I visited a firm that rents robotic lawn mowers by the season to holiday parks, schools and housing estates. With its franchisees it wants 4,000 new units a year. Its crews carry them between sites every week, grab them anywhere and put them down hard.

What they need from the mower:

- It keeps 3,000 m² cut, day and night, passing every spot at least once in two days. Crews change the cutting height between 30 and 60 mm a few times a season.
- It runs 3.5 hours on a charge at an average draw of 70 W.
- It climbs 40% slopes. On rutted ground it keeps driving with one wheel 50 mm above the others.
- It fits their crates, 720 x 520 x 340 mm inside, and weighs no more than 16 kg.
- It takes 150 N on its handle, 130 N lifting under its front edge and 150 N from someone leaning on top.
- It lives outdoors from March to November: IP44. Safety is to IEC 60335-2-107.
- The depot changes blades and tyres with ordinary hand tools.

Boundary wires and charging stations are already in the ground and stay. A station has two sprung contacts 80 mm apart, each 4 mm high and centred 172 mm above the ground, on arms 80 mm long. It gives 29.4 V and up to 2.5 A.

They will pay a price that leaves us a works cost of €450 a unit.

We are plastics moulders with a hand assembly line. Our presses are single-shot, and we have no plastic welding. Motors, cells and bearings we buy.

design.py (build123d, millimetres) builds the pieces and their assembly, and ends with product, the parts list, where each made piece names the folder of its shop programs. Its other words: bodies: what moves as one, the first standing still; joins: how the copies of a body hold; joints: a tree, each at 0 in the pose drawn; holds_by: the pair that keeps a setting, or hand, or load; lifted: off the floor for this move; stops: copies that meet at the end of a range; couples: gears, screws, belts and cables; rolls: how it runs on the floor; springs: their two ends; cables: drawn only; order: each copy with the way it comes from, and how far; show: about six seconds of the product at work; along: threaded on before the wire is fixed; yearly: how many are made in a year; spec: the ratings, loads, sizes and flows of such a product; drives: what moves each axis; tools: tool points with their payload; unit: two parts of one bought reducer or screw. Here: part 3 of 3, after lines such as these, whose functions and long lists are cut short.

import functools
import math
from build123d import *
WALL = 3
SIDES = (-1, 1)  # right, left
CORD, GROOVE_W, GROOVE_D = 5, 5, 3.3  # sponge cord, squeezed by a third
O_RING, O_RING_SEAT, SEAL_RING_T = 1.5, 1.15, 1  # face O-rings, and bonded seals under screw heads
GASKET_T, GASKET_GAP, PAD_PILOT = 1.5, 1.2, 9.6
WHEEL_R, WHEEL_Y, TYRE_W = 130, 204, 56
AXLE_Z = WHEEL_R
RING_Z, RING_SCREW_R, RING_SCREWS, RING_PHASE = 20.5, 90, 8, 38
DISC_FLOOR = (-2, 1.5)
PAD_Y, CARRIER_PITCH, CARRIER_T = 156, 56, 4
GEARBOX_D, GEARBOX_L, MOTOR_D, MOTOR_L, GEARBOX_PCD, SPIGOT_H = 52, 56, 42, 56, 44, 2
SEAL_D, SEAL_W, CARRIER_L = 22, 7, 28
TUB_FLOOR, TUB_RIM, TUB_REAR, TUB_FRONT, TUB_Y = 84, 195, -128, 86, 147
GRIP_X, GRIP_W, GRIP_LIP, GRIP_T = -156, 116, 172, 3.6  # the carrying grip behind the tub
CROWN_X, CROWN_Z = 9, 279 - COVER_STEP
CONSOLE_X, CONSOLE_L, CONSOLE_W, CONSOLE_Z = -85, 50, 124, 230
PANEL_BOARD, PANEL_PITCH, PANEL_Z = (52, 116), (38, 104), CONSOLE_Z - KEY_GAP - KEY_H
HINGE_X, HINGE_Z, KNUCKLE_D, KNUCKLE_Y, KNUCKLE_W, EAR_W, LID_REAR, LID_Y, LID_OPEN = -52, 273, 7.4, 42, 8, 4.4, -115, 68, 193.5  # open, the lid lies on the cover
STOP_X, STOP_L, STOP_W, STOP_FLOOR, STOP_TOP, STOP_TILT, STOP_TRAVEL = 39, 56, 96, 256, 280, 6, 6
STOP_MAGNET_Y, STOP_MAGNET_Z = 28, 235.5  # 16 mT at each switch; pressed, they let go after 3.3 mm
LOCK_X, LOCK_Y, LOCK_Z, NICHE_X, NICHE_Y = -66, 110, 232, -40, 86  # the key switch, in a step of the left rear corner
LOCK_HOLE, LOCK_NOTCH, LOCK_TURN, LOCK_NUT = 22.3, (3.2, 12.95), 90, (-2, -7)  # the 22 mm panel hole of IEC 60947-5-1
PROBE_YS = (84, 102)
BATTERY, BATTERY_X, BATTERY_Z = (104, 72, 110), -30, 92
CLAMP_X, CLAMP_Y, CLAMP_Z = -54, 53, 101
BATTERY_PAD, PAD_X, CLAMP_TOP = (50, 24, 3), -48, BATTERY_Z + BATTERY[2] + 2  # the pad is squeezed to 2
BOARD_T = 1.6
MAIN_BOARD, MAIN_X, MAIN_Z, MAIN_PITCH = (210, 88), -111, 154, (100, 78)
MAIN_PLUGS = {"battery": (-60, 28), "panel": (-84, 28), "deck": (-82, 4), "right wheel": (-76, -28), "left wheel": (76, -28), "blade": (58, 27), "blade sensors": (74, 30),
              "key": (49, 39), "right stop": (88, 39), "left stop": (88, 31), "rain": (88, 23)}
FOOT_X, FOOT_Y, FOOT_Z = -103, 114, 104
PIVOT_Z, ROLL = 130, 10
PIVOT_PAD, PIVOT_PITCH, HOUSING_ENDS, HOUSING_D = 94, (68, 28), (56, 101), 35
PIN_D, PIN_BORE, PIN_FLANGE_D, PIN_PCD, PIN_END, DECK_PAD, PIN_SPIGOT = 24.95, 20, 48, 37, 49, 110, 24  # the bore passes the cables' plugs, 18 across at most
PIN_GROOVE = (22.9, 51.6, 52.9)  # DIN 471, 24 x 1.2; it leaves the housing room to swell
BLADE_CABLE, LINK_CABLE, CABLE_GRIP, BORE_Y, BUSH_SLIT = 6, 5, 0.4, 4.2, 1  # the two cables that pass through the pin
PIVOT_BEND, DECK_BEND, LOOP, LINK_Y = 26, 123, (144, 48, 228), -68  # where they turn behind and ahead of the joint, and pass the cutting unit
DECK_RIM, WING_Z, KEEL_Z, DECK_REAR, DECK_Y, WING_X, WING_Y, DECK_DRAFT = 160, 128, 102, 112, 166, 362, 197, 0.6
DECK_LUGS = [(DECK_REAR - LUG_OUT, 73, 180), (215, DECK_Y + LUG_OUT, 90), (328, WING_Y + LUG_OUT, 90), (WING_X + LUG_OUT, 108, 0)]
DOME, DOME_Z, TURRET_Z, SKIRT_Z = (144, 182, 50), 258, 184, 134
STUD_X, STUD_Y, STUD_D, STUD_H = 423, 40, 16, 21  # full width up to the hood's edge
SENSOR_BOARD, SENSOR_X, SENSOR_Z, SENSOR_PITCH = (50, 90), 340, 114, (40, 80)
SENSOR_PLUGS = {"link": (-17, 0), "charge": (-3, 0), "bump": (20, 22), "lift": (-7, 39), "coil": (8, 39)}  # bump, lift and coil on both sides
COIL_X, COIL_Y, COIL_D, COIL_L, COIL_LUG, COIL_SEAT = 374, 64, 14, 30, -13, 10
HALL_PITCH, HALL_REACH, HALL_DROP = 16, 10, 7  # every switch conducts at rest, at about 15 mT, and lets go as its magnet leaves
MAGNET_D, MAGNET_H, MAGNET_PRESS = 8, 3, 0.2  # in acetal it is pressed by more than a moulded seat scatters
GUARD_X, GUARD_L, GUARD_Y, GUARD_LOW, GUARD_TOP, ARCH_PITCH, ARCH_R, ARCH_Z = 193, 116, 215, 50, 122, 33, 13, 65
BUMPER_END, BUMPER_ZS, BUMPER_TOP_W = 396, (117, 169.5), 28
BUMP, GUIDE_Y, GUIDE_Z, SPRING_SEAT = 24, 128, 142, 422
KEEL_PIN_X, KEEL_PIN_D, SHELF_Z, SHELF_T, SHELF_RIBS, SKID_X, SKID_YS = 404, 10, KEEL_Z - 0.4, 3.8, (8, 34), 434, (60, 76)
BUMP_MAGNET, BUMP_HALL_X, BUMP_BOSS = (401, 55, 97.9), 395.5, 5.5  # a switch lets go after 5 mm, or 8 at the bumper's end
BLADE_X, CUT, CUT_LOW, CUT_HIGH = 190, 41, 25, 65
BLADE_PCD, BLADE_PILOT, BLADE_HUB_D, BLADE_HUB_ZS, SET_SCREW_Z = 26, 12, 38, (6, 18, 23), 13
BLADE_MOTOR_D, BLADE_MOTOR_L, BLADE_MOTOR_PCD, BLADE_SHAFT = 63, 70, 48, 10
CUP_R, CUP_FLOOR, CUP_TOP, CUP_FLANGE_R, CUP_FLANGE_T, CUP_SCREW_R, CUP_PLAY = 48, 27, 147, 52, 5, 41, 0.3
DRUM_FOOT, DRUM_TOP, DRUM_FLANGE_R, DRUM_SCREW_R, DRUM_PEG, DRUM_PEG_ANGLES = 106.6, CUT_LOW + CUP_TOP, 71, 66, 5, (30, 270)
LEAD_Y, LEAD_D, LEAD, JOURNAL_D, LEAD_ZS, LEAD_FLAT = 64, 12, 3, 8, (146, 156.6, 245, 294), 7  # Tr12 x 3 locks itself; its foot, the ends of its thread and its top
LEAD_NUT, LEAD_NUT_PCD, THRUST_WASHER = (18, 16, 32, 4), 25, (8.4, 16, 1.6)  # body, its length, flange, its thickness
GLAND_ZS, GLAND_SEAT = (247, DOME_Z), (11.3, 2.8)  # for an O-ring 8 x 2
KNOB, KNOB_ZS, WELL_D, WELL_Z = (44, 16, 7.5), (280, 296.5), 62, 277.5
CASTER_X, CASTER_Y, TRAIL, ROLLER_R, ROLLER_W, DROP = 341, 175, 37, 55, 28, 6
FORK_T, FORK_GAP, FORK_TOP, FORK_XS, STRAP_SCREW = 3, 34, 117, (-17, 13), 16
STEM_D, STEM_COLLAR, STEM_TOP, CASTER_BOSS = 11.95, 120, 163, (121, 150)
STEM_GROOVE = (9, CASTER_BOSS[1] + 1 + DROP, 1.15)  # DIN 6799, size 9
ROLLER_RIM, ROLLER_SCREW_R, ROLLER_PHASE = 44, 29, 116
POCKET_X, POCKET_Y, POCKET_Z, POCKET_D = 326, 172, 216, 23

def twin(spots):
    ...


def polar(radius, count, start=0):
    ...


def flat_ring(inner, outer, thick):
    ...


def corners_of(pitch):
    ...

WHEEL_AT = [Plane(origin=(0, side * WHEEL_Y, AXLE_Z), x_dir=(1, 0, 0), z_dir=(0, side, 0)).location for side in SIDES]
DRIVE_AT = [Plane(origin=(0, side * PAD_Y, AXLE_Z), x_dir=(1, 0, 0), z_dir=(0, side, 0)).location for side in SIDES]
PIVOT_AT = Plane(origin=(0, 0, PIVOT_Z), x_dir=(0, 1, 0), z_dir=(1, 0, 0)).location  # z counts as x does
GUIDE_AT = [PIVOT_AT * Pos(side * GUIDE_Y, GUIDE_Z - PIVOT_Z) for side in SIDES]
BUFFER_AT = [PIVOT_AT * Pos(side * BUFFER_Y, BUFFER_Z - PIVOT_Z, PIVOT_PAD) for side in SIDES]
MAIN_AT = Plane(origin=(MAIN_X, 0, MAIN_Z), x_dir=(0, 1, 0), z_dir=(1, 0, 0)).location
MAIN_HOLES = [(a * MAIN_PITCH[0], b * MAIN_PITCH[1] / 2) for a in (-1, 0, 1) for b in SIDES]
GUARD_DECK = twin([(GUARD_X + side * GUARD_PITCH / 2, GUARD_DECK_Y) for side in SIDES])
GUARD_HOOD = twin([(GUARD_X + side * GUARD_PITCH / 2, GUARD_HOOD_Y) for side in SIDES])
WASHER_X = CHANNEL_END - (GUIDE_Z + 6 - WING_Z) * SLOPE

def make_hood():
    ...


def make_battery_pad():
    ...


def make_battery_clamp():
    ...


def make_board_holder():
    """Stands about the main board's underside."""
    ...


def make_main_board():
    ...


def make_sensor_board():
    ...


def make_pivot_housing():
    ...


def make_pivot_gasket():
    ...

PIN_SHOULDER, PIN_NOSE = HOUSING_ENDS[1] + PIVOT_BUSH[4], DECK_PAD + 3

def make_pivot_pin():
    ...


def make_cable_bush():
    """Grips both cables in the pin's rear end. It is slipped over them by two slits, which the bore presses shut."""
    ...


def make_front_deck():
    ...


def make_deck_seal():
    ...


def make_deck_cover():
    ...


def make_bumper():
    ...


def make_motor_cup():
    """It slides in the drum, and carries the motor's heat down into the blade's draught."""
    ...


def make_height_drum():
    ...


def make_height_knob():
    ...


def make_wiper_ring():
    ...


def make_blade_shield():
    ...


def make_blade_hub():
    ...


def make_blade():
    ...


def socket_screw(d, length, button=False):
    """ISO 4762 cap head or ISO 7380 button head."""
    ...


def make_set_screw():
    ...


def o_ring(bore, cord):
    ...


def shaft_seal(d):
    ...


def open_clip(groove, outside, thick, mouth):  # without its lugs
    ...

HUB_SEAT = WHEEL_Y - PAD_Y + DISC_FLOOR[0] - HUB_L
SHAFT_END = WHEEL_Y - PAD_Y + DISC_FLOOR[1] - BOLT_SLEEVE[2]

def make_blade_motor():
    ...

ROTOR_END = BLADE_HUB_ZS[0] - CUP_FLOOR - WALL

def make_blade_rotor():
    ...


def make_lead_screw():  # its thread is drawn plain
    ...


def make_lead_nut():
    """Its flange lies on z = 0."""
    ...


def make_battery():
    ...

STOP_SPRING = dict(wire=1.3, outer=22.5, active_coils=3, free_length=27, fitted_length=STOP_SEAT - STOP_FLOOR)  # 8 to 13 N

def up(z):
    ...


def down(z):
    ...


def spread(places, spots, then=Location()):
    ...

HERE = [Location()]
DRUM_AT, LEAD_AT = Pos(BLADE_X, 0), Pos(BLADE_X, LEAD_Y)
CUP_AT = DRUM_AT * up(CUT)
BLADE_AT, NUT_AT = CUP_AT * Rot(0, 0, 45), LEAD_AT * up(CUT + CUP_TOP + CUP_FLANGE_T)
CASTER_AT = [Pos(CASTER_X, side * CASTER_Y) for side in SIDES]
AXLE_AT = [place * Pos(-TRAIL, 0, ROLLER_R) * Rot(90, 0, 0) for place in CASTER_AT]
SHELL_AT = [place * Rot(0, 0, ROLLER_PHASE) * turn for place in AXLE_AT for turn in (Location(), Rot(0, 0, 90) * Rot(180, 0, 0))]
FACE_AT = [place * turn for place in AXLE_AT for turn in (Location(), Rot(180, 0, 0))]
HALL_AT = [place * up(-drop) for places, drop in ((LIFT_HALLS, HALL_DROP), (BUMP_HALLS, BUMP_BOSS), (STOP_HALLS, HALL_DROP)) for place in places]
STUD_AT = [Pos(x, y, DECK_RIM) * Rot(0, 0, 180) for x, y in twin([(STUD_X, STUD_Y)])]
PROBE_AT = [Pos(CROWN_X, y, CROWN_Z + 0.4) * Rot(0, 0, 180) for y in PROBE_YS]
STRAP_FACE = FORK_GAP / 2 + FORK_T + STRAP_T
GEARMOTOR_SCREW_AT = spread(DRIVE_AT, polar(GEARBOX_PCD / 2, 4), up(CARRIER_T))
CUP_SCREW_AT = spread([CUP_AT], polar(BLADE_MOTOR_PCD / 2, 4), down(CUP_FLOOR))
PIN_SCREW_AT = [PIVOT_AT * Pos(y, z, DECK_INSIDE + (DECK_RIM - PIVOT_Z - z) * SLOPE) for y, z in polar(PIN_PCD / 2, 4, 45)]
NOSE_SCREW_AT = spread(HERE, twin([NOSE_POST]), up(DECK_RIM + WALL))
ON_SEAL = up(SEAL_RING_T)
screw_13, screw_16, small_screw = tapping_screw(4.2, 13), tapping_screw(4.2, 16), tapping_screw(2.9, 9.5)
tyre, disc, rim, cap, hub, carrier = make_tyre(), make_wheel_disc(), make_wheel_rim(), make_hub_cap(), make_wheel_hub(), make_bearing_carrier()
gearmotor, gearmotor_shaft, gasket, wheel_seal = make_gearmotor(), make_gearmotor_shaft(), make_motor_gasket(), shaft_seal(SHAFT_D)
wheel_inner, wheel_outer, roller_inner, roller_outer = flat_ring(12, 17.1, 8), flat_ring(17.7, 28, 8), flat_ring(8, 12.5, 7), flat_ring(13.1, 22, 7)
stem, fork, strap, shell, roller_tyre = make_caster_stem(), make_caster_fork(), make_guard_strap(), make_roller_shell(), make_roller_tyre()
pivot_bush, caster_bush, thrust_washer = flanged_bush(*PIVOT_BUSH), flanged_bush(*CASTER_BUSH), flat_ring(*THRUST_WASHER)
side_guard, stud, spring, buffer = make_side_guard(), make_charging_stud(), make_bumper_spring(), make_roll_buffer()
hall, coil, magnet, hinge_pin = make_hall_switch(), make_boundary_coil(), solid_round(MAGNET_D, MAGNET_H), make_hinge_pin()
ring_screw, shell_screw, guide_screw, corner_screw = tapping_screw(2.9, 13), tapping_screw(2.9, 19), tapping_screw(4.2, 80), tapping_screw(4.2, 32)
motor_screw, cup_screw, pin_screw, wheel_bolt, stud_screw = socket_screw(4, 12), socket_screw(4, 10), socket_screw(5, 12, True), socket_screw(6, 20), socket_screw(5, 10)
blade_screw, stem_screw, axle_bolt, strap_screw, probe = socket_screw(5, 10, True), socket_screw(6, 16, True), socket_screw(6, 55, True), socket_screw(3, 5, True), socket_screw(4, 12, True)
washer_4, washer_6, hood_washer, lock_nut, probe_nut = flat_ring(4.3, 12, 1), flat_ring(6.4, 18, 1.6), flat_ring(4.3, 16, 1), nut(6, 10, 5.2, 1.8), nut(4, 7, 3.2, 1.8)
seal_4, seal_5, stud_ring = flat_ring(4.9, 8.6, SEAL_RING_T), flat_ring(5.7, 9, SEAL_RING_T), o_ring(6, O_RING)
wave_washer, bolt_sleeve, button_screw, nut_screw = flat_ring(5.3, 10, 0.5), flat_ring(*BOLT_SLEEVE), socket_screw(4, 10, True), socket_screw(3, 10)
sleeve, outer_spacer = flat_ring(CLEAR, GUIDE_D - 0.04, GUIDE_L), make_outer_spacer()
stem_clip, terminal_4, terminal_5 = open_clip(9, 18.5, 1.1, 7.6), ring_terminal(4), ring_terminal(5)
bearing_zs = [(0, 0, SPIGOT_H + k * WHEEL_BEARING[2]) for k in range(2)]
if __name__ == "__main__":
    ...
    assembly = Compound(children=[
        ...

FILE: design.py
        *[place * magnet for place in spread(HERE, twin([(STOP_X, STOP_MAGNET_Y)]), up(STOP_MAGNET_Z - MAGNET_H))],  # Magnet
        *[place * up(STEM_TOP - MAGNET_H) * magnet for place in CASTER_AT],  # Magnet
        *[place * magnet for place in spread(HERE, twin([BUMP_MAGNET[:2]]), up(BUMP_MAGNET[2]))],  # Magnet
        *[place * hall for place in HALL_AT],  # Hall switch
        *[place * small_screw for place in spread(HALL_AT, [(0, side * HALL_PITCH / 2) for side in SIDES], down(-WALL))],  # Switch screw
        *[place * seal_4 for place in PROBE_AT],  # Probe seal
        *[place * ON_SEAL * probe for place in PROBE_AT],  # Rain probe
        *[place * up(-4.4) * terminal_4 for place in PROBE_AT],  # Probe terminal
        *[place * down(-5.2) * probe_nut for place in PROBE_AT],  # Probe nut
        Pos(BATTERY_X, 0, BATTERY_Z) * make_battery(),  # Battery-1
        Pos(PAD_X, 0, BATTERY_Z + BATTERY[2]) * make_battery_pad(),  # Battery pad-1
        Location() * make_battery_clamp(),  # Battery clamp-1
        *[place * screw_13 for place in spread(HERE, twin([(CLAMP_X, CLAMP_Y)]), up(CLAMP_Z + WALL))],  # Clamp screw
        MAIN_AT * make_board_holder(),  # Board holder-1
        MAIN_AT * make_main_board(),  # Main board-1
        *[place * small_screw for place in spread([MAIN_AT], MAIN_HOLES, up(BOARD_T))],  # Board screw
        *[place * screw_16 for place in spread(HERE, twin([(FOOT_X, FOOT_Y)]), up(FOOT_Z + WALL))],  # Holder screw
        *[place * gearmotor for place in DRIVE_AT],  # Gearmotor
        *[place * gearmotor_shaft for place in DRIVE_AT],  # Gearmotor shaft
        *[place * carrier for place in DRIVE_AT],  # Bearing carrier
        *[place * up(-GASKET_T) * gasket for place in DRIVE_AT],  # Motor gasket
        *[place * wheel_inner for place in spread(DRIVE_AT, bearing_zs)],  # Wheel bearing inner ring
        *[place * wheel_outer for place in spread(DRIVE_AT, bearing_zs)],  # Wheel bearing outer ring
        *[place * down(CARRIER_L) * wheel_seal for place in DRIVE_AT],  # Wheel seal
        *[place * seal_4 for place in GEARMOTOR_SCREW_AT],  # Gearmotor screw seal
        *[place * ON_SEAL * motor_screw for place in GEARMOTOR_SCREW_AT],  # Gearmotor screw
        *[place * screw_13 for place in spread(DRIVE_AT, corners_of((CARRIER_PITCH, CARRIER_PITCH)), up(CARRIER_T))],  # Carrier screw
        *[place * up(HUB_SEAT) * hub for place in DRIVE_AT],  # Wheel hub
        *[place * disc for place in WHEEL_AT],  # Wheel disc
        *[place * tyre for place in WHEEL_AT],  # Tyre
        *[place * rim for place in WHEEL_AT],  # Wheel rim
        *[place * ring_screw for place in spread(WHEEL_AT, polar(RING_SCREW_R, RING_SCREWS, RING_PHASE), up(RING_Z))],  # Tyre screw
        *[place * up(SHAFT_END) * bolt_sleeve for place in DRIVE_AT],  # Bolt sleeve
        *[place * up(DISC_FLOOR[1]) * washer_6 for place in WHEEL_AT],  # Wheel washer
        *[place * up(DISC_FLOOR[1] + 1.6) * wheel_bolt for place in WHEEL_AT],  # Wheel bolt
        *[place * cap for place in WHEEL_AT],  # Hub cap
        PIVOT_AT * make_pivot_housing(),  # Pivot housing-1
        PIVOT_AT * up(PIVOT_PAD - GASKET_T) * make_pivot_gasket(),  # Pivot gasket-1
        *[PIVOT_AT * end * pivot_bush for end in (down(HOUSING_ENDS[0]), up(HOUSING_ENDS[1]))],  # Pivot bush
        PIVOT_AT * up(sum(HOUSING_ENDS) / 2) * o_ring(24.5, 2),  # Pivot seal-1
        *[place * screw_13 for place in spread([PIVOT_AT], corners_of(PIVOT_PITCH), up(PIVOT_PAD + 4))],  # Housing screw
        *[place * buffer for place in BUFFER_AT],  # Roll buffer
        *[place * up(4) * screw_13 for place in BUFFER_AT],  # Buffer screw
        PIVOT_AT * make_pivot_pin(),  # Pivot pin-1
        PIVOT_AT * up(PIN_GROOVE[2]) * flat_ring(25, 35, 1),  # Pivot washer-1
        PIVOT_AT * up(PIN_GROOVE[2] - 1.2) * Rot(0, 0, 90) * open_clip(PIN_GROOVE[0], 29, 1.2, 2),  # Pivot circlip-1
        PIVOT_AT * up(PIN_END) * make_cable_bush(),  # Cable bush-1
        PIVOT_AT * up(DECK_PAD + O_RING_SEAT / 2) * o_ring(PIN_SPIGOT, O_RING),  # Spigot seal-1
        *[place * seal_5 for place in PIN_SCREW_AT],  # Pin screw seal
        *[place * ON_SEAL * pin_screw for place in PIN_SCREW_AT],  # Pin screw
        Location() * make_front_deck(),  # Front deck-1
        up(DECK_RIM - GROOVE_D / 2) * make_deck_seal(),  # Deck seal-1
        Location() * make_deck_cover(),  # Deck cover-1
        *[Pos(x, y, DECK_RIM + WALL) * screw_13 for x, y, _ in twin(DECK_LUGS)],  # Deck screw
        *[place * seal_4 for place in NOSE_SCREW_AT],  # Nose screw seal
        *[place * ON_SEAL * screw_13 for place in NOSE_SCREW_AT],  # Nose screw
        *[place * up(WALL - O_RING_SEAT / 2) * stud_ring for place in STUD_AT],  # Stud seal
        *[place * up(WALL) * stud for place in STUD_AT],  # Charging stud
        *[place * terminal_5 for place in STUD_AT],  # Stud terminal
        *[place * down(-0.8) * wave_washer for place in STUD_AT],  # Stud washer
        *[place * down(-1.3) * stud_screw for place in STUD_AT],  # Stud screw
        Pos(SENSOR_X, 0, SENSOR_Z) * make_sensor_board(),  # Sensor board-1
        *[place * small_screw for place in spread([Pos(SENSOR_X, 0, SENSOR_Z)], corners_of(SENSOR_PITCH), up(BOARD_T))],  # Sensor screw
        *[Pos(x, y, KEEL_Z + WALL) * coil for x, y in twin([(COIL_X, COIL_Y)])],  # Boundary coil
        *[Pos(x + COIL_LUG, y, KEEL_Z + WALL + COIL_SEAT + 2) * small_screw for x, y in twin([(COIL_X, COIL_Y)])],  # Coil screw
        Location() * make_hood(),  # Hood-1
        *[Pos(x, y, POCKET_Z) * hood_washer for x, y in twin([(POCKET_X, POCKET_Y)])],  # Hood washer
        *[Pos(x, y, POCKET_Z + 1) * screw_16 for x, y in twin([(POCKET_X, POCKET_Y)])],  # Hood screw
        *[Pos(GUARD_X, 0) * Rot(0, 0, turn) * side_guard for turn in (180, 0)],  # Side guard
        *[place * screw_13 for place in spread(HERE, GUARD_DECK + GUARD_HOOD, down(GUARD_TOP - WALL))],  # Guard screw
        Location() * make_bumper(),  # Bumper-1
        *[place * up(WING_X) * spring for place in GUIDE_AT],  # Bumper spring
        *[place * up(WASHER_X) * sleeve for place in GUIDE_AT],  # Guide sleeve
        *[place * down(WASHER_X) * washer_4 for place in GUIDE_AT],  # Guide washer
        *[place * down(WASHER_X - 1) * guide_screw for place in GUIDE_AT],  # Guide screw
        DRUM_AT * up(KEEL_Z + WALL) * make_wiper_ring(),  # Wiper ring-1
        DRUM_AT * make_height_drum(),  # Height drum-1
        *[place * screw_13 for place in spread([DRUM_AT], polar(DRUM_SCREW_R, 6), up(DRUM_FOOT + WALL))],  # Drum screw
        LEAD_AT * make_lead_screw(),  # Lead screw-1
        NUT_AT * make_lead_nut(),  # Lead nut-1
        *[place * nut_screw for place in spread([NUT_AT], polar(LEAD_NUT_PCD / 2, 2), up(LEAD_NUT[3]))],  # Nut screw
        *[LEAD_AT * end * thrust_washer for end in (down(LEAD_ZS[1]), up(LEAD_ZS[2]))],  # Thrust washer
        LEAD_AT * up(GLAND_ZS[0] + GLAND_SEAT[1] / 2) * o_ring(JOURNAL_D, 2),  # Gland seal-1
        LEAD_AT * make_height_knob(),  # Height knob-1
        LEAD_AT * up(KNOB_ZS[1]) * button_screw,  # Knob screw-1
        CUP_AT * make_motor_cup(),  # Motor cup-1
        CUP_AT * up(CUP_FLOOR - SEAL_W) * shaft_seal(BLADE_SHAFT),  # Blade seal-1
        CUP_AT * up(CUP_FLOOR + WALL) * make_blade_motor(),  # Blade motor-1
        *[place * seal_4 for place in CUP_SCREW_AT],  # Blade motor screw seal
        *[place * ON_SEAL * cup_screw for place in CUP_SCREW_AT],  # Blade motor screw
        CUP_AT * make_blade_shield(),  # Blade shield-1
        *[place * button_screw for place in spread([CUP_AT], polar(CUP_SCREW_R, 4, 45), down(CUP_FLOOR - WALL))],  # Shield screw
        BLADE_AT * up(CUP_FLOOR + WALL) * make_blade_rotor(),  # Blade rotor-1
        BLADE_AT * make_blade_hub(),  # Blade hub-1
        BLADE_AT * Pos(BLADE_SHAFT / 2 - 0.5 + 12, 0, SET_SCREW_Z) * Rot(0, 90, 0) * make_set_screw(),  # Hub set screw-1
        BLADE_AT * down(0) * socket_screw(5, 16, True),  # Hub screw-1
        BLADE_AT * make_blade(),  # Blade-1
        *[place * blade_screw for place in spread([BLADE_AT], polar(BLADE_PCD / 2, 4, 45), down(0))],  # Blade screw
        *[place * end * caster_bush for place in CASTER_AT for end in (down(CASTER_BOSS[0]), up(CASTER_BOSS[1]))],  # Caster bush
        *[place * stem for place in CASTER_AT],  # Caster stem
        *[place * up(STEM_GROOVE[1]) * stem_clip for place in CASTER_AT],  # Stem clip
        *[place * fork for place in CASTER_AT],  # Caster fork
        *[place * down(FORK_TOP - FORK_T) * stem_screw for place in CASTER_AT],  # Stem screw
        *[place * strap for place in CASTER_AT],  # Guard strap
        *[place * Pos(-STRAP_SCREW, 0, STRAP_FACE) * strap_screw for place in FACE_AT],  # Strap screw
        *[place * up(STRAP_FACE) * axle_bolt for place in AXLE_AT],  # Axle bolt
        *[place * down(-STRAP_FACE) * lock_nut for place in AXLE_AT],  # Axle nut
        *[place * outer_spacer for place in FACE_AT],  # Outer spacer
        *[place * down(ROLLER_W / 2) * roller_inner for place in FACE_AT],  # Roller bearing inner ring
        *[place * down(ROLLER_W / 2) * roller_outer for place in FACE_AT],  # Roller bearing outer ring
        *[place * shell for place in SHELL_AT],  # Roller shell
        *[place * shell_screw for place in spread(SHELL_AT, polar(ROLLER_SCREW_R, 2), up(ROLLER_W / 2 - 4.5))],  # Roller screw
        *[place * roller_tyre for place in AXLE_AT],  # Roller tyre
    ])


# ---------------------------------------------------------------- product
def copies(name, first, last=None):
    """Copies 1 to first, or first to last."""
    return [f"{name}-{k}" for k in (range(first, last + 1) if last else range(1, first + 1))]


def share(k, counts):
    """The copies that belong to the right (k = 0) or left (k = 1) of a pair."""
    return [c for name, n in counts.items() for c in copies(name, k * n + 1, (k + 1) * n)]


def put(names, way=(0, 0, 1), travel=30, **more):
    return {"put": [names] if isinstance(names, str) else names, "from": list(way), "travel": travel, **more}


def made(name, material, finish, **more):
    return {name: {"folder": name.lower().replace(" ", "_"), "material": material, "finish": finish, **more}}


def bought(name, material, finish, grams, **more):
    return {"bought": name, "material": material, "finish": finish, "grams": grams, **more}


def tapped(d, spots, z0, z1):
    return [{"male": False, "d": d, "pitch": {3: 0.5, 4: 0.7, 5: 0.8, 6: 1}[d], "from": [x, y, z0], "to": [x, y, z1]} for x, y in spots]


def cable(d, finish, *runs):
    """runs: a body's name, then the corners that the cable rounds on it, at a radius of 3.5 diameters."""
    bodies, corners = zip(*((body, Vector(p)) for body, *points in runs for p in points))
    ways = [(b - a).normalized() for a, b in zip(corners, corners[1:])]
    through = [(bodies[0], corners[0], ways[0])]
    for body, corner, u, v in zip(bodies[1:], corners[1:], ways, ways[1:]):
        half = math.radians(u.get_angle(v)) / 2
        reach = 3.5 * d * math.tan(half)
        through.append((body, corner - u * reach, u))
        if half > 0.5:
            through.append((body, corner + (v - u).normalized() * 3.5 * d * (1 / math.cos(half) - 1), (u + v).normalized()))
        if half > 0.01:
            through.append((body, corner + v * reach, v))
    through.append((bodies[-1], corners[-1], ways[-1]))
    return {"d": d, "finish": finish, "through": [[body, [round(c, 2) for c in at], [round(c, 3) for c in way]] for body, at, way in through]}


def main_plug(name, x=MAIN_X + BOARD_T, aside=0):
    """A point at x on the axis of one of the main board's plugs."""
    y, z = MAIN_PLUGS[name]
    return x, y + aside, MAIN_Z + z


def sensor_plug(name, side=1, z=SENSOR_Z + BOARD_T, aside=0):
    x, y = SENSOR_PLUGS[name]
    return SENSOR_X + x, side * (y + aside), z


UP, DOWN, AHEAD, ASTERN = (0, 0, 1), (0, 0, -1), (1, 0, 0), (-1, 0, 0)
HANDS = ("right", "left")
BLACK, STEEL = "#1c1d20 plastic", "stainless steel"
GEARMOTOR = "brushless planetary gear motor 52 mm, 24 V 36 W, 100:1, 40 rpm, 5 N m, Hall sensors"
BLADE_MOTOR = "brushless motor 63 mm, 24 V 120 W, 3000 rpm, 0.38 N m, Hall sensors and thermistor"
LEAD_SCREW, KEY_SWITCH = "stainless lead screw Tr12 x 3, 148 long, ends turned to 8, with flanged bronze nut", "panel key switch 22 mm, 2 positions, maintained, 1 NO"
# Screws are stainless; those with a metric thread and no lock nut or wave washer come with a locking patch, DIN 267-28
SCREWS = {
    "TAPPING 4.2x13": ["Cover screw", "Stop screw", "Clamp screw", "Housing screw", "Buffer screw", "Deck screw", "Guard screw", "Drum screw", "Carrier screw", "Nose screw"],
    "TAPPING 4.2x16": ["Mudguard screw", "Holder screw", "Hood screw"], "TAPPING 4.2x32": ["Corner screw"], "TAPPING 4.2x80": ["Guide screw"],
    "TAPPING 2.9x9.5": ["Panel screw", "Switch screw", "Board screw", "Sensor screw", "Coil screw"], "TAPPING 2.9x13": ["Tyre screw"], "TAPPING 2.9x19": ["Roller screw"],
    "ISO4762 M4x12": ["Gearmotor screw"], "ISO4762 M4x10": ["Blade motor screw"], "ISO7380 M5x12": ["Pin screw"], "ISO4762 M5x10": ["Stud screw"], "ISO4762 M6x20": ["Wheel bolt"],
    "ISO7380 M3x5": ["Strap screw"], "ISO7380 M4x10": ["Shield screw", "Knob screw"], "ISO7380 M4x12": ["Rain probe"], "ISO7380 M5x10": ["Blade screw"], "ISO7380 M5x16": ["Hub screw"], "ISO7380 M6x16": ["Stem screw"], "ISO7380 M6x55": ["Axle bolt"],
    "ISO4026 M5x12": ["Hub set screw"], "ISO10511 M4": ["Probe nut"], "DIN137 M5": ["Stud washer"], "ISO7040 M6": ["Axle nut"], "DIN6799 9": ["Stem clip"], "ISO4762 M3x10": ["Nut screw"], "ISO7089 M8": ["Thrust washer"],
}
PIECES = {  # "foam" is closed-cell EPDM sponge
    **made("Hood", "ASA", "#6fa6cf paint"), **made("Rear tub", "PP-GF30", BLACK), **made("Rear cover", "ASA", BLACK), **made("Rear seal", "foam", "grey rubber"),
    **made("Right mudguard", "PP", BLACK), **made("Left mudguard", "PP", BLACK), **made("Lid", "PC", "#101114 plastic"), **made("Keypad film", "PET", "clear", flexible=True),
    **made("Stop button", "ASA", "#d02a3c plastic"), **made("Stop plunger", "acetal (POM)", "white plastic"), **made("Stop spring", "stainless steel 304", STEEL), **made("Battery clamp", "PP-GF30", BLACK), **made("Board holder", "PP-GF30", BLACK),
    **made("Main board", "FR4", "green"), **made("Panel board", "FR4", "green"), **made("Sensor board", "FR4", "green"),
    **made("Bearing carrier", "PBT-GF30", BLACK), **made("Motor gasket", "rubber EPDM", "black rubber"), **made("Wheel hub", "sintered stainless steel", STEEL),
    **made("Wheel disc", "PP-GF30", BLACK), **made("Wheel rim", "PP-GF30", BLACK), **made("Tyre", "rubber EPDM", "black rubber"), **made("Hub cap", "PP", BLACK),
    **made("Pivot housing", "PA6-GF30", BLACK), **made("Pivot gasket", "rubber EPDM", "black rubber"),
    **made("Pivot pin", "stainless steel 303", STEEL, threads=tapped(5, polar(PIN_PCD / 2, 4, 45), DECK_PAD, PIN_SHOULDER)),
    **made("Front deck", "PP-GF30", "#2a2b2f plastic"), **made("Deck cover", "PP-GF30", "#2a2b2f plastic"), **made("Deck seal", "foam", "grey rubber"),
    **made("Charging stud", "stainless steel 303", STEEL), **made("Side guard", "PP", "#2a2b2f plastic"), **made("Bumper", "ASA", "#2a2b2f plastic"), **made("Bumper spring", "stainless steel 304", "blackened steel"),
    **made("Wiper ring", "rubber EPDM", "black rubber"), **made("Height drum", "PA6-GF30", BLACK), **made("Height knob", "ASA", BLACK),
    **made("Motor cup", "aluminium A380", "black paint", threads=tapped(4, polar(CUP_SCREW_R, 4, 45), CUP_FLOOR, CUP_FLOOR + 8.5)
           + tapped(3, [(x, LEAD_Y) for x, _ in polar(LEAD_NUT_PCD / 2, 2)], CUP_TOP + CUP_FLANGE_T, CUP_TOP)),
    **made("Blade shield", "PP", BLACK), **made("Blade hub", "aluminium 6061-T6", "aluminium"), **made("Blade", "stainless steel 420", STEEL),
    **made("Caster stem", "stainless steel 303", STEEL), **made("Caster fork", "steel DC01", "zinc steel"), **made("Guard strap", "steel DC01", "zinc steel"),
    **made("Roller shell", "PBT-GF30", BLACK), **made("Roller tyre", "rubber EPDM", "black rubber"), **made("Cable bush", "rubber EPDM", "black rubber"), **made("Battery pad", "foam", "grey rubber"),
    **{name: {"bought": size, "finish": STEEL} for size, names in SCREWS.items() for name in names},
    **{f"{use} bearing {part} ring": {"bought": f"BEARING {size} 2RS", "material": "bearing steel 100Cr6", "finish": "steel"} for use, size in (("Wheel", 6001), ("Roller", 608)) for part in ("inner", "outer")},
    "Hinge pin": bought("grooved pin 3 x 12, round head, steel, ISO 8746", "mild steel", "zinc steel", 0.84),
    "Magnet": {"bought": "MAGNET 8x3"},
    "Pivot seal": {"bought": "ORING 24.5x2"}, "Spigot seal": {"bought": "ORING 24x1.5"}, "Stud seal": {"bought": "ORING 6x1.5"}, "Gland seal": {"bought": "ORING 8x2"},
    **{name: bought("self-centring bonded seal M4, 4.9 x 8.6 x 1, nitrile", "stainless steel 304", STEEL, 0.3) for name in ("Probe seal", "Gearmotor screw seal", "Blade motor screw seal", "Nose screw seal")},
    "Pin screw seal": bought("self-centring bonded seal M5, 5.7 x 9 x 1, nitrile", "stainless steel 304", STEEL, 0.3),
    "Breather": bought("self-adhesive membrane vent 14 mm, for pressure and sound", "polyester mesh", "black plastic", 0.1),
    "Gearmotor": bought(GEARMOTOR, "steel and zinc", "steel", 1030, threads=tapped(4, polar(GEARBOX_PCD / 2, 4), 0, -10)),

    "Gearmotor shaft": bought(GEARMOTOR, "steel C45", "steel", 70, threads=tapped(6, [(0, 0)], SHAFT_END, SHAFT_END - 18)),
    "Blade motor": bought(BLADE_MOTOR, "steel and copper", "zinc steel", 720, threads=tapped(4, polar(BLADE_MOTOR_PCD / 2, 4), 0, 10)),
    "Blade rotor": bought(BLADE_MOTOR, "steel C45", "steel", 230, threads=tapped(5, [(0, 0)], ROTOR_END, ROTOR_END + 14)),
    "Lead screw": bought(LEAD_SCREW, "stainless steel 303", STEEL, 82, threads=tapped(4, [(0, 0)], LEAD_ZS[3], LEAD_ZS[3] - 11)),
    "Lead nut": bought(LEAD_SCREW, "phosphor bronze", "bronze", 39),
    "Key switch head": bought(KEY_SWITCH, "PA6", "black plastic", 12, threads=[{"male": True, "d": 22, "pitch": 1.5, "from": [0, 0, LOCK_NUT[0]], "to": [0, 0, -16]}]),
    "Key switch nut": bought(KEY_SWITCH, "PA6", "grey plastic", 2.5, threads=[{"male": False, "d": 22, "pitch": 1.5, "from": [0, 0, LOCK_NUT[0]], "to": [0, 0, LOCK_NUT[1]]}]),
    "Key switch lock": bought(KEY_SWITCH, "zinc alloy", "chrome", 24), "Key switch contacts": bought(KEY_SWITCH, "PA6", "grey plastic", 20),
    "Battery": bought("lithium-ion battery pack 7S4P 25.9 V 10 Ah with protection board and thermistor", "cells in shrink sleeve", "#1f6fd0 plastic", 1550),
    "Display": bought("LCD module 16 x 2, chip on glass, I2C, 3.3 V", "glass", "#33443c plastic", 14),
    "Hall switch": bought("Hall switch, flange mount, 5 V, open collector, omnidirectional, on at 10 mT, off at 8", "PBT-GF30", "black plastic", 4),
    "Boundary coil": bought("ferrite pickup coil 14 x 30 with fixing lug, 100 mH", "ferrite and copper", "copper", 16),
    "Wheel seal": bought("rotary shaft seal 12 x 22 x 7, type A, nbr", "rubber", "black rubber", 4.1),
    "Blade seal": bought("rotary shaft seal 10 x 22 x 7, type A, nbr", "rubber", "black rubber", 4.6),
    "Pivot bush": bought("flanged plain bush 25 x 28 x 16.5, flange 35, plastic", "filled pa6 with solid lubricant", "dark grey plastic", 3.8),
    "Caster bush": bought("flanged plain bush 12 x 14 x 12, flange 20, plastic", "filled pa6 with solid lubricant", "dark grey plastic", 0.9),
    "Roll buffer": bought("rubber buffer 20 x 12 with steel washer insert", "rubber", "black rubber", 5),
    "Pivot washer": bought("shim ring 25 x 35 x 1, DIN 988", "steel", "steel", 3.7),
    "Pivot circlip": bought("external circlip 24 x 1.2, DIN 471", "spring steel", "blackened steel", 1.8, flexible=True),
    "Wheel washer": bought("large washer M6 x 18, ISO 7093", "stainless steel 304", STEEL, 2.8),
    "Stop washer": bought("bonded seal M14, 14.7 x 22 x 1.5, nitrile", "stainless steel 304", STEEL, 2),
    "Guide washer": bought("large washer M4 x 12, ISO 7093", "stainless steel 304", STEEL, 0.8),
    "Hood washer": bought("penny washer M4 x 16", "stainless steel 304", STEEL, 1.5),
    "Guide sleeve": bought("spacer sleeve 4.5 x 8 x 60", "stainless steel 304", STEEL, 16.1),
    "Bolt sleeve": bought("spacer sleeve 6.2 x 10 x 4", "stainless steel 304", STEEL, 1.5),
    "Outer spacer": bought("flanged wheel spacer for a 608 bearing on a 6 mm axle, 6.2 x 8 x 14, collar 12", "stainless steel 304", STEEL, 3.9),
    "Probe terminal": bought("ring terminal M4, bare", "copper", "tin", 0.8),
    "Stud terminal": bought("ring terminal M5, bare", "copper", "tin", 1),
}

WHEEL = {"Gearmotor shaft": 1, "Wheel bearing inner ring": 2, "Wheel hub": 1, "Wheel disc": 1, "Tyre": 1, "Wheel rim": 1, "Tyre screw": RING_SCREWS, "Bolt sleeve": 1, "Wheel washer": 1, "Wheel bolt": 1, "Hub cap": 1}
CASTER = {"Caster stem": 1, "Stem clip": 1, "Caster fork": 1, "Stem screw": 1, "Guard strap": 1, "Strap screw": 2, "Axle bolt": 1, "Axle nut": 1, "Outer spacer": 2, "Roller bearing inner ring": 2}
ROLLER = {"Roller shell": 2, "Roller screw": 4, "Roller tyre": 1, "Roller bearing outer ring": 2}
DECK = {"Front deck": 1, "Deck seal": 1, "Deck cover": 1, "Deck screw": 8, "Pivot pin": 1, "Pivot washer": 1, "Pivot circlip": 1, "Pin screw": 4, "Charging stud": 2, "Stud terminal": 2, "Stud screw": 2,
        "Sensor board": 1, "Sensor screw": 4, "Boundary coil": 2, "Coil screw": 2, "Hall switch": 4, "Switch screw": 8, "Hood": 1, "Hood washer": 2, "Hood screw": 2, "Side guard": 2, "Guard screw": 8,
        "Bumper spring": 2, "Wiper ring": 1, "Height drum": 1, "Drum screw": 6, "Thrust washer": 2, "Gland seal": 1, "Caster bush": 4,
        "Cable bush": 1, "Spigot seal": 1, "Pin screw seal": 4, "Nose screw": 2, "Nose screw seal": 2, "Stud seal": 2, "Stud washer": 2}

# A bonded seal's lip holds it on its screw, and the two go in as one: the seal's name, and the way that each screw comes from
SEALED = {"Gearmotor screw": ("Gearmotor screw seal", [(0, side, 0) for side in SIDES for _ in range(4)]), "Blade motor screw": ("Blade motor screw seal", [DOWN] * 4),
          "Pin screw": ("Pin screw seal", [AHEAD] * 4), "Nose screw": ("Nose screw seal", [UP] * 2), "Rain probe": ("Probe seal", [UP] * 2)}
SEALED_GROUPS = [{"group": f"{screw.lower()} {n}", "steps": [put(f"{screw}-{n}"), put(f"{seal}-{n}", [-c for c in way], 20)]} for screw, (seal, ways) in SEALED.items() for n, way in enumerate(ways, 1)]


def put_sealed(screw, first=1, last=None):
    return [put(f"@{screw.lower()} {n}", way, 20) for n, way in list(enumerate(SEALED[screw][1], 1))[first - 1:last]]


def drive_steps(k):
    n, out, back = k + 1, (0, SIDES[k], 0), (0, -SIDES[k], 0)
    bearings = [put([f"Wheel bearing inner ring-{b}", f"Wheel bearing outer ring-{b}"], back) for b in (2 * n, 2 * n - 1)]
    return [{"group": f"{HANDS[k]} drive", "steps": [put(f"Bearing carrier-{n}"), *bearings, put([f"Gearmotor-{n}", f"Gearmotor shaft-{n}"], back, 60),
                                                     *put_sealed("Gearmotor screw", 4 * k + 1, 4 * n), put(f"Wheel seal-{n}", out, 50), put(f"Motor gasket-{n}", back, 130)]},
            put(f"@{HANDS[k]} drive", out, 140), put(share(k, {"Carrier screw": 4}), out)]


def wheel_steps(k):
    n, out, back = k + 1, (0, SIDES[k], 0), (0, -SIDES[k], 0)
    return [{"group": f"{HANDS[k]} wheel", "steps": [put(f"Tyre-{n}"), put(f"Wheel rim-{n}", back, 60), put(f"Wheel disc-{n}", out, 60), put(share(k, {"Tyre screw": RING_SCREWS}), out)]},
            put(f"Wheel hub-{n}", out), put(f"@{HANDS[k]} wheel", out, 80), put(f"Bolt sleeve-{n}", out), put(f"Wheel washer-{n}", out), put(f"Wheel bolt-{n}", out, 40), put(f"Hub cap-{n}", out)]


def caster_steps(k):
    n, faces = k + 1, ((2 * k + 1, (0, -1, 0)), (2 * k + 2, (0, 1, 0)))
    roller = [put(f"Roller tyre-{n}"), *(put(f"Roller shell-{c}", way) for c, way in faces), *(put(copies("Roller screw", 2 * c - 1, 2 * c), way) for c, way in faces),
              *(put([f"Roller bearing inner ring-{c}", f"Roller bearing outer ring-{c}"], way) for c, way in faces), *(put(f"Outer spacer-{c}", way) for c, way in faces)]
    caster = [put(f"Caster stem-{n}"), put(f"Magnet-{n + 2}"), put(f"Caster fork-{n}", DOWN), put(f"Stem screw-{n}", DOWN, 90), put(f"@{HANDS[k]} roller", DOWN, 90), put(f"Guard strap-{n}", AHEAD, 110),
              *(put(f"Strap screw-{c}", way) for c, way in faces), put(f"Axle bolt-{n}", faces[0][1], 60), put(f"Axle nut-{n}", faces[1][1])]
    return [{"group": f"{HANDS[k]} roller", "steps": roller}, {"group": f"{HANDS[k]} caster", "steps": caster}]


CUTTER_STEPS = [put("Motor cup-1"), put("Blade seal-1", DOWN), put(["Blade motor-1", "Blade rotor-1"], UP, 160), *put_sealed("Blade motor screw"), put(["Lead screw-1", "Lead nut-1"], UP, 60), put(copies("Nut screw", 2))]
DECK_COVER_STEPS = [put("Deck cover-1"), put(copies("Hall switch", 2), DOWN, 40), put(copies("Switch screw", 4), DOWN, 40), put(copies("Stud seal", 2)), put(copies("Charging stud", 2)),
                    put(copies("Stud terminal", 2), DOWN), put(copies("Stud washer", 2), DOWN), put(copies("Stud screw", 2), DOWN)]
DECK_STEPS = [
    put("Front deck-1"), put("Spigot seal-1", ASTERN), put("Pivot pin-1", ASTERN), *put_sealed("Pin screw"), put(["Caster bush-1", "Caster bush-3"], DOWN), put(["Caster bush-2", "Caster bush-4"]),
    put("@right caster", DOWN, 60), put("@left caster", DOWN, 60), put(copies("Stem clip", 2), ASTERN, 16),
    put(copies("Boundary coil", 2), UP, 60), put(copies("Coil screw", 2), UP, 60), put("Sensor board-1", UP, 60), put(copies("Sensor screw", 4), UP, 60),
    put(copies("Hall switch", 3, 4), UP, 60), put(copies("Switch screw", 5, 8), UP, 60),
    put("Wiper ring-1", UP, 70), put("Height drum-1", UP, 70), put(copies("Drum screw", 6), UP, 80), put("Thrust washer-1"), put("@cutter", UP, 140), put("Thrust washer-2", UP, 60), put("Gland seal-1", UP, 60),
    put("Blade hub-1", DOWN), put("Hub screw-1", DOWN), put("Hub set screw-1", (math.sqrt(0.5), math.sqrt(0.5), 0), 20),
    put("Blade shield-1", DOWN, 40), put(copies("Shield screw", 4), DOWN), put("Blade-1", DOWN), put(copies("Blade screw", 4), DOWN),
    put("Deck seal-1"), put("@deck cover", UP, 140), put(copies("Deck screw", 8)), *put_sealed("Nose screw"),
    put(copies("Bumper spring", 2), AHEAD, 50), put("@bumper", AHEAD, 110), put(copies("Guide washer", 2), ASTERN, 260), put(copies("Guide screw", 2), ASTERN, 300),
]
REAR_COVER_STEPS = [
    put("Rear cover-1"), put("Keypad film-1", UP, 60), put("Lid-1"), put("Hinge pin-1", (0, -1, 0), 20), put("Hinge pin-2", (0, 1, 0), 20), put("Breather-1"),
    put(copies("Hall switch", 5, 6), DOWN, 60), put(copies("Switch screw", 9, 12), DOWN, 60), put("@plunger", DOWN, 90), put("Stop spring-1"), put("Stop button-1", UP, 40), put("Stop screw-1", DOWN, 80),
    put(["Key switch head-1", "Key switch lock-1"], UP, 70), put("Key switch nut-1", DOWN, 40), put("Key switch contacts-1", DOWN),
    put("@panel", DOWN, 50), put(copies("Panel screw", 4), DOWN), *put_sealed("Rain probe"), put(copies("Probe terminal", 2), DOWN), put(copies("Probe nut", 2), DOWN),
]
ORDER = [
    put("Rear tub-1"), *SEALED_GROUPS,
    {"group": "pivot", "steps": [put("Pivot housing-1"), put("Pivot bush-2", AHEAD), put("Pivot seal-1", ASTERN), put("Pivot bush-1", ASTERN), put("Pivot gasket-1", ASTERN, 50)]},
    put("@pivot", AHEAD, 60), put(copies("Housing screw", 4), AHEAD), put(copies("Roll buffer", 2), AHEAD), put(copies("Buffer screw", 2), AHEAD), *drive_steps(0), *drive_steps(1),
    *caster_steps(0), *caster_steps(1), {"group": "cutter", "steps": CUTTER_STEPS}, {"group": "bumper", "steps": [put("Bumper-1"), put(copies("Magnet", 5, 6), ASTERN), put(copies("Guide sleeve", 2), ASTERN, 50)]},
    {"group": "deck cover", "steps": DECK_COVER_STEPS}, {"group": "deck", "steps": DECK_STEPS},
    put("@deck", AHEAD, 80), put("Pivot washer-1", ASTERN, 15), put("Pivot circlip-1", ASTERN, 15), put("Cable bush-1", ASTERN, 15),
    {"group": "electronics", "steps": [put("Board holder-1"), put("Main board-1", AHEAD), put(copies("Board screw", 6), AHEAD)]}, put("@electronics", UP, 100), put(copies("Holder screw", 2), UP, 100),
    put("Battery-1", UP, 110), put("Battery pad-1"), put("Battery clamp-1", UP, 110), put(copies("Clamp screw", 2), UP, 110), put("Rear seal-1"),
    {"group": "plunger", "steps": [put("Stop plunger-1"), put(copies("Magnet", 2)), put("Stop washer-1", UP, 70)]}, {"group": "panel", "steps": [put("Panel board-1"), put("Display-1")]},
    {"group": "rear cover", "steps": REAR_COVER_STEPS}, put("@rear cover", UP, 60), put(copies("Cover screw", 4)), put(copies("Corner screw", 2), UP, 40), put(["Right mudguard-1", "Left mudguard-1"], UP, 90), put(copies("Mudguard screw", 4), UP, 80),
    put("Hood-1", UP, 150), put(copies("Hood washer", 2)), put(copies("Hood screw", 2)), put("Height knob-1"), put("Knob screw-1"),
    put(copies("Side guard", 2), DOWN, 40), put(copies("Guard screw", 8), DOWN), *wheel_steps(0), *wheel_steps(1),
]

# Electrics
# Rails: 25.9 V from the battery through a 15 A fuse, 12 A at most; motor rail, the same through the stop relay; through a 2 A fuse and the key switch, 12 V and from it
#   5 V, 1 A, by step-down converters; 3.3 V, 0.3 A, from the 5 V; charge, 29.4 V, 2.5 A, from the station through the studs, the deck cable, a diode and a MOSFET.
# Key switch: by two wires. With the key out, converters, controller, relay and bridges are dead.
# Wheel motors, 1.5 A, 2.5 A peak, and their Hall sensors: a three-phase bridge each on the main board, limited to 2.4 A and read at a shunt, by the two 8-core wheel cables.
# Blade motor, 5.5 A, 7 A peak, its Hall sensors and its thermistor: a three-phase bridge with a shunt on the main board, by the 9-core blade cable through the body joint.
# Every leg of the three bridges has its own enable line, so that one phase can float.
# Stop button: two Hall switches, each on its own 3-core lead, conduct while it is up, and both must conduct for the relay to stay in. A press, a broken wire or a lost
#   magnet cuts the motor rail. The controller reads both, and keeps the relay off until a key is pressed.
# The controller charges the motor rail through 47 ohms before it closes the relay, and reads that rail, so that it finds a welded contact.
# Docking: the controller reads the studs' voltage, the charging current and the pack's thermistor, and switches the charge.
# Boundary coils, two lift switches and two bump switches: the sensor board, and from there the controller by the 10-core deck cable through the body joint.
# Keys and display: the panel board, by the 6-core panel cable. Rain probes: by two wires, through an RC filter to an input of the controller. The tilt sensor is on the main board.
# Each cable ends in a latching plug, which isn't drawn; the blade cable has two, and all three plugs of the body joint's cables pass its pin
# The leads from the covers lie in loops: they are plugged in with the rear cover held 60 mm up, and the deck cover 140.
SHEATH, WIRE = "black rubber", "grey plastic"
STOP_LEAD, LIFT_LEAD, STUD_LEAD = STOP_FLOOR - WALL - HALL_DROP - WALL / 2, TURRET_Z - HALL_DROP - 2 * WALL, DECK_RIM - 2.2
MOTOR_TOP = CUT + CUP_FLOOR + WALL + BLADE_MOTOR_L
CABLES = [
    cable(6, SHEATH, ("rear", (-15, -BATTERY[1] / 2, main_plug("battery")[2]), main_plug("battery", -15), main_plug("battery"))),
    *(cable(5, SHEATH, ("rear", (-MOTOR_D / 2, side * 62, AXLE_Z), (-42, side * 62, AXLE_Z), main_plug(f"{hand} wheel", -72), main_plug(f"{hand} wheel"))) for hand, side in zip(HANDS, SIDES)),
    cable(BLADE_CABLE, SHEATH, ("rear", main_plug("blade"), main_plug("blade", PIVOT_BEND), (PIVOT_BEND, BORE_Y, PIVOT_Z)), ("deck", (DECK_BEND, BORE_Y, PIVOT_Z), (*LOOP[:2], PIVOT_Z), LOOP),
          ("cup", (BLADE_X, 0, LOOP[2]), (BLADE_X, 0, MOTOR_TOP))),
    cable(3.5, SHEATH, ("rear", main_plug("blade", -30, 4.8), main_plug("blade", -50, 4.8), main_plug("blade sensors", -80), main_plug("blade sensors"))),  # the blade cable's branch to its second plug
    cable(LINK_CABLE, SHEATH, ("rear", main_plug("deck"), main_plug("deck", PIVOT_BEND), (PIVOT_BEND, -BORE_Y, PIVOT_Z)),
          ("deck", (DECK_BEND, -BORE_Y, PIVOT_Z), (150, LINK_Y, PIVOT_Z), (sensor_plug("link")[0], LINK_Y, PIVOT_Z), sensor_plug("link", z=144), sensor_plug("link"))),
    cable(4.5, SHEATH, ("rear", (CONSOLE_X, 6 - PANEL_BOARD[1] / 2, PANEL_Z + 2.5), (CONSOLE_X, -112, PANEL_Z + 2.5), (-10, -122, 200), main_plug("panel", -10), main_plug("panel"))),
    *(cable(2.5, WIRE, ("rear", (STOP_X - HALL_REACH - 4.5, side * STOP_MAGNET_Y, STOP_LEAD), (x, side * STOP_MAGNET_Y, STOP_LEAD), (x, 56, z), main_plug(f"{hand} stop", x + 46, -24),
                        main_plug(f"{hand} stop", x + 46), main_plug(f"{hand} stop"))) for hand, side, x, z in zip(HANDS, SIDES, (-6, 6), (222, 230))),
    *(cable(1.5, WIRE, ("rear", (CROWN_X - 16.5, y, CROWN_Z - 6), (CROWN_X - 24, y, CROWN_Z - 6), (CROWN_X - 20, y + 16, 215), main_plug("rain", 25 - side, 28 + 2 * side), main_plug("rain", 25 - side, side),
                        main_plug("rain", aside=side))) for y, side in zip(PROBE_YS, SIDES)),
    *(cable(1.8, "red plastic", ("rear", *start, (x, 100, 203), (x, main_plug("key", aside=aside)[1], 203), main_plug("key", -50, aside), main_plug("key", aside=aside)))
      for start, x, aside in (([(LOCK_X + 20, LOCK_Y, 195), (-32, LOCK_Y, 195)], -26, 1.5), ([(LOCK_X - 20, LOCK_Y, 195), (-94, LOCK_Y, 195), (-94, 124, 195), (-22, 124, 195)], -22, -1.5))),
    *(cable(1.3, colour, ("deck", (COIL_X + 3 * lead, side * COIL_Y, KEEL_Z + WALL + COIL_L), (COIL_X + 3 * lead, side * COIL_Y, 144), Vector(sensor_plug("coil", side, 144)) + (lead, 0, 0), Vector(sensor_plug("coil", side)) + (lead, 0, 0)))
      for side in SIDES for lead, colour in zip(SIDES, ("white plastic", "brown plastic"))),
    *(cable(2.5, WIRE, ("deck", (CASTER_X - 13, side * CASTER_Y, LIFT_LEAD), (CASTER_X - 13, side * CASTER_Y, DECK_RIM - 4), (CASTER_X - 13, side * 100, DECK_RIM - 4), (270, side * 100, 147),
                        (270, sensor_plug("lift", side)[1], 147), sensor_plug("lift", side, 147), sensor_plug("lift", side))) for side in SIDES),
    *(cable(2.5, WIRE, ("deck", *((BUMP_HALL_X - 3, side * BUMP_MAGNET[1], z) for z in (KEEL_Z + 2 * WALL + BUMP_BOSS, 134)), sensor_plug("bump", side, 134), sensor_plug("bump", side))) for side in SIDES),
    *(cable(2.2, colour, ("deck", (STUD_X - 16.5, side * STUD_Y, STUD_LEAD), (STUD_X - 31, side * STUD_Y, STUD_LEAD), (360, side * 28, 150), (278, side * 28, 150), (278, side * 8, 150),
                          sensor_plug("charge", side, 150, 2), sensor_plug("charge", side, aside=2))) for side, colour in zip(SIDES, ("black plastic", "red plastic"))),
]

product = {
    "name": "Robotic lawn mower with jointed body",
    "yearly": 4000,
    "pieces": PIECES,
    "bodies": {
        "rear": ["Rear tub-1"],
        **{f"{hand} wheel": share(k, WHEEL) for k, hand in enumerate(HANDS)},
        "deck": share(0, DECK),
        "cup": share(0, {"Motor cup": 1, "Blade seal": 1, "Blade motor": 1, "Blade motor screw": 4, "Blade motor screw seal": 4, "Blade shield": 1, "Shield screw": 4, "Lead nut": 1, "Nut screw": 2}),
        "knob": ["Lead screw-1", "Height knob-1", "Knob screw-1"],
        "blade": share(0, {"Blade rotor": 1, "Blade hub": 1, "Hub set screw": 1, "Hub screw": 1, "Blade": 1, "Blade screw": 4}),
        **{f"{hand} caster": [*share(k, CASTER), f"Magnet-{k + 3}"] for k, hand in enumerate(HANDS)},
        **{f"{hand} roller": share(k, ROLLER) for k, hand in enumerate(HANDS)},
        "bumper": [*share(0, {"Bumper": 1, "Guide sleeve": 2, "Guide washer": 2, "Guide screw": 2}), *copies("Magnet", 5, 6)],
        "button": ["Stop button-1", "Stop plunger-1", "Stop washer-1", "Stop screw-1", *copies("Magnet", 2)],
        "key": ["Key switch lock-1"],
        "lid": ["Lid-1", *copies("Hinge pin", 2)],
    },
    "joins": [
        *([f"Wheel bearing outer ring-{k + 1}", f"Bearing carrier-{k // 2 + 1}", "press"] for k in range(4)),
        *([f"Wheel bearing inner ring-{k + 1}", f"Gearmotor shaft-{k // 2 + 1}", "press"] for k in range(4)),  # a push fit on the shaft as sold
        *([f"Roller bearing outer ring-{n}", f"Roller shell-{n}", "press"] for n in range(1, 5)),
        *([bush, "Front deck-1", "press"] for bush in copies("Caster bush", 4)),  # bushes and shaft seals come oversize but are drawn at their nominal size
        *([f"{first}-{n}", second, "press"] for n in (1, 2) for first, second in (("Wheel seal", f"Bearing carrier-{n}"), ("Pivot bush", "Pivot housing-1"), ("Hinge pin", "Lid-1"))),
        *([f"Hub cap-{n}", f"Wheel disc-{n}", "snap"] for n in (1, 2)),
        *([f"Magnet-{k}", *seat] for n in (1, 2) for k, *seat in ((n, "Stop plunger-1", "press"), (n + 2, f"Caster stem-{n}", "glue"), (n + 4, "Bumper-1", "glue"))),
        ["Blade seal-1", "Motor cup-1", "press"], ["Keypad film-1", "Rear cover-1", "glue"], ["Display-1", "Panel board-1", "solder"],
        ["Cable bush-1", "Pivot pin-1", "press"], ["Battery pad-1", "Battery-1", "glue"], ["Breather-1", "Rear cover-1", "glue"], ["Key switch contacts-1", "Key switch head-1", "clamp"],
    ],
    "joints": [
        *({"name": f"{hand} wheel", "type": "hinge", "on": "rear", "moves": f"{hand} wheel", "at": [0, side * WHEEL_Y, AXLE_Z], "axis": [0, 1, 0]} for hand, side in zip(HANDS, SIDES)),
        {"name": "body roll", "type": "hinge", "on": "rear", "moves": "deck", "at": [PIVOT_PAD, 0, PIVOT_Z], "axis": [1, 0, 0], "range": [-ROLL, ROLL], "lifted": True, "holds_by": "load"},  # it follows the ground
        {"name": "height knob", "type": "hinge", "on": "deck", "moves": "knob", "at": [BLADE_X, LEAD_Y, GLAND_ZS[0]], "axis": [0, 0, -1],
         "range": [360 * (CUT_LOW - CUT) / LEAD, 360 * (CUT_HIGH - CUT) / LEAD], "holds_by": ["Gland seal-1", "Lead screw-1"]},
        {"name": "cutting height", "type": "slide", "on": "deck", "moves": "cup", "at": [BLADE_X, 0, DRUM_TOP], "axis": [0, 0, 1], "range": [CUT_LOW - CUT, CUT_HIGH - CUT]},
        {"name": "blade", "type": "hinge", "on": "cup", "moves": "blade", "at": [BLADE_X, 0, CUT + CUP_FLOOR], "axis": [0, 0, -1]},
        *({"name": f"{hand} caster", "type": "turn-slide", "on": "deck", "moves": f"{hand} caster", "at": [CASTER_X, side * CASTER_Y, STEM_COLLAR], "axis": [0, 0, 1], "range": [-DROP, 0], "lifted": True, "holds_by": "load"}
          for hand, side in zip(HANDS, SIDES)),  # they swivel freely, and drop by their weight when the nose is lifted
        *({"name": f"{hand} roller", "type": "hinge", "on": f"{hand} caster", "moves": f"{hand} roller", "at": [CASTER_X - TRAIL, side * CASTER_Y, ROLLER_R], "axis": [0, 1, 0]} for hand, side in zip(HANDS, SIDES)),
        {"name": "bumper", "type": "slide", "on": "deck", "moves": "bumper", "at": [KEEL_PIN_X, 0, GUIDE_Z], "axis": [-1, 0, 0], "range": [0, BUMP]},  # it also yaws 5 degrees about the keel's pin
        {"name": "stop", "type": "slide", "on": "rear", "moves": "button", "at": [STOP_X, 0, STOP_FLOOR], "axis": [0, 0, -1], "range": [0, STOP_TRAVEL]},
        {"name": "lid", "type": "hinge", "on": "rear", "moves": "lid", "at": [HINGE_X, 0, HINGE_Z], "axis": [0, 1, 0], "range": [0, LID_OPEN], "holds_by": "hand"},
        {"name": "key", "type": "hinge", "on": "rear", "moves": "key", "at": [LOCK_X, LOCK_Y, LOCK_Z], "axis": [0, 0, 1], "range": [0, LOCK_TURN], "holds_by": ["Key switch lock-1", "Key switch head-1"]},  # on at 0
    ],
    "couples": [{"follows": "cutting height", "drive": "height knob", "ratio": LEAD / 360, "between": ["Lead nut-1", "Lead screw-1"], "unit": True}],
    "stops": [
        {"joint": "body roll", "at": -ROLL, "between": ["Front deck-1", "Roll buffer-2"]}, {"joint": "body roll", "at": ROLL, "between": ["Front deck-1", "Roll buffer-1"]},
        {"joint": "cutting height", "at": CUT_LOW - CUT, "between": ["Motor cup-1", "Height drum-1"]},
        {"joint": "cutting height", "at": CUT_HIGH - CUT, "between": ["Blade shield-1", "Front deck-1"]},
        {"joint": "bumper", "at": 0, "between": ["Guide washer-1", "Front deck-1"]}, {"joint": "bumper", "at": BUMP, "between": ["Bumper-1", "Front deck-1"]},
        {"joint": "stop", "at": 0, "between": ["Stop washer-1", "Rear cover-1"]}, {"joint": "stop", "at": STOP_TRAVEL, "between": ["Stop button-1", "Rear cover-1"]},
        {"joint": "lid", "at": 0, "between": ["Lid-1", "Rear cover-1"]}, {"joint": "lid", "at": LID_OPEN, "between": ["Lid-1", "Rear cover-1"]},
    ],
    "springs": [
        {"copy": "Stop spring-1", "from": ["rear", [STOP_X, 0, STOP_FLOOR]], "to": ["button", [STOP_X, 0, STOP_FLOOR + STOP_SPRING["fitted_length"]]]},
        *({"copy": f"Bumper spring-{k + 1}", "from": ["deck", [WING_X, side * GUIDE_Y, GUIDE_Z]], "to": ["bumper", [SPRING_SEAT, side * GUIDE_Y, GUIDE_Z]]} for k, side in enumerate(SIDES)),
    ],
    "drives": [
        *({"joint": f"{hand} wheel", "by": [f"Gearmotor-{k + 1}", f"Gearmotor shaft-{k + 1}"], "rated": 5, "peak": 8, "speed": 240} for k, hand in enumerate(HANDS)),
        {"joint": "blade", "by": ["Blade motor-1", "Blade rotor-1"], "rated": 0.38, "peak": 0.5, "speed": 18000},
    ],
    "tools": [{"on": "Blade-1", "at": [BLADE_X, 0, CUT], "payload_kg": 0}],
    "rolls": {"along": [1, 0, 0], "wheels": [[f"{hand} {kind}", f"{tyre}-{k + 1}"] for kind, tyre in (("wheel", "Tyre"), ("roller", "Roller tyre")) for k, hand in enumerate(HANDS)]},
    "cables": CABLES,
    "order": ORDER,
    "show": [
        {"move": {"lid": 100, "key": LOCK_TURN, "height knob": 2400}, "seconds": 1},
        {"move": {"lid": 0, "key": 0, "height knob": -720}, "seconds": 1},
        {"move": {"roll": 170, "blade": 960, "body roll": 5}, "seconds": 0.8, "steady": True},
        {"move": {"roll": 340, "blade": 1920, "body roll": -5}, "seconds": 0.8, "steady": True},
        {"move": {"roll": 500, "blade": 2880, "body roll": 0}, "seconds": 0.8, "steady": True},
        {"move": {"bumper": BUMP, "blade": 3240}, "seconds": 0.3, "steady": True},
        {"move": {"roll": 250, "bumper": 0, "blade": 4680, "right caster.turn": 180, "left caster.turn": -180}, "seconds": 1.3},
        {"move": {"stop": STOP_TRAVEL}, "seconds": 0.4},
    ],
    "spec": {
        "size": [646, 464, 303], "grams": 14500, "volts": 25.9, "watts": 70, "run_hours": 3.5, "ip": 44,
        "loads": [
            {"on": "Bumper-1", "newtons": 130, "way": [0, 0, 1], "at": [485, 0, BUMPER_ZS[0] + 2]},  # picked up by the bumper
            {"on": "Rear tub-1", "newtons": 150, "way": [0, 0, 1], "at": [GRIP_X + 12, 0, TUB_RIM - GRIP_T]},  # carried by the grip
            {"on": "Hood-1", "newtons": 150, "way": [0, 0, -1], "at": [BLADE_X, 0, 304]},  # leant on
            {"joint": "right wheel", "newton_metres": 8},
        ],
    },
}
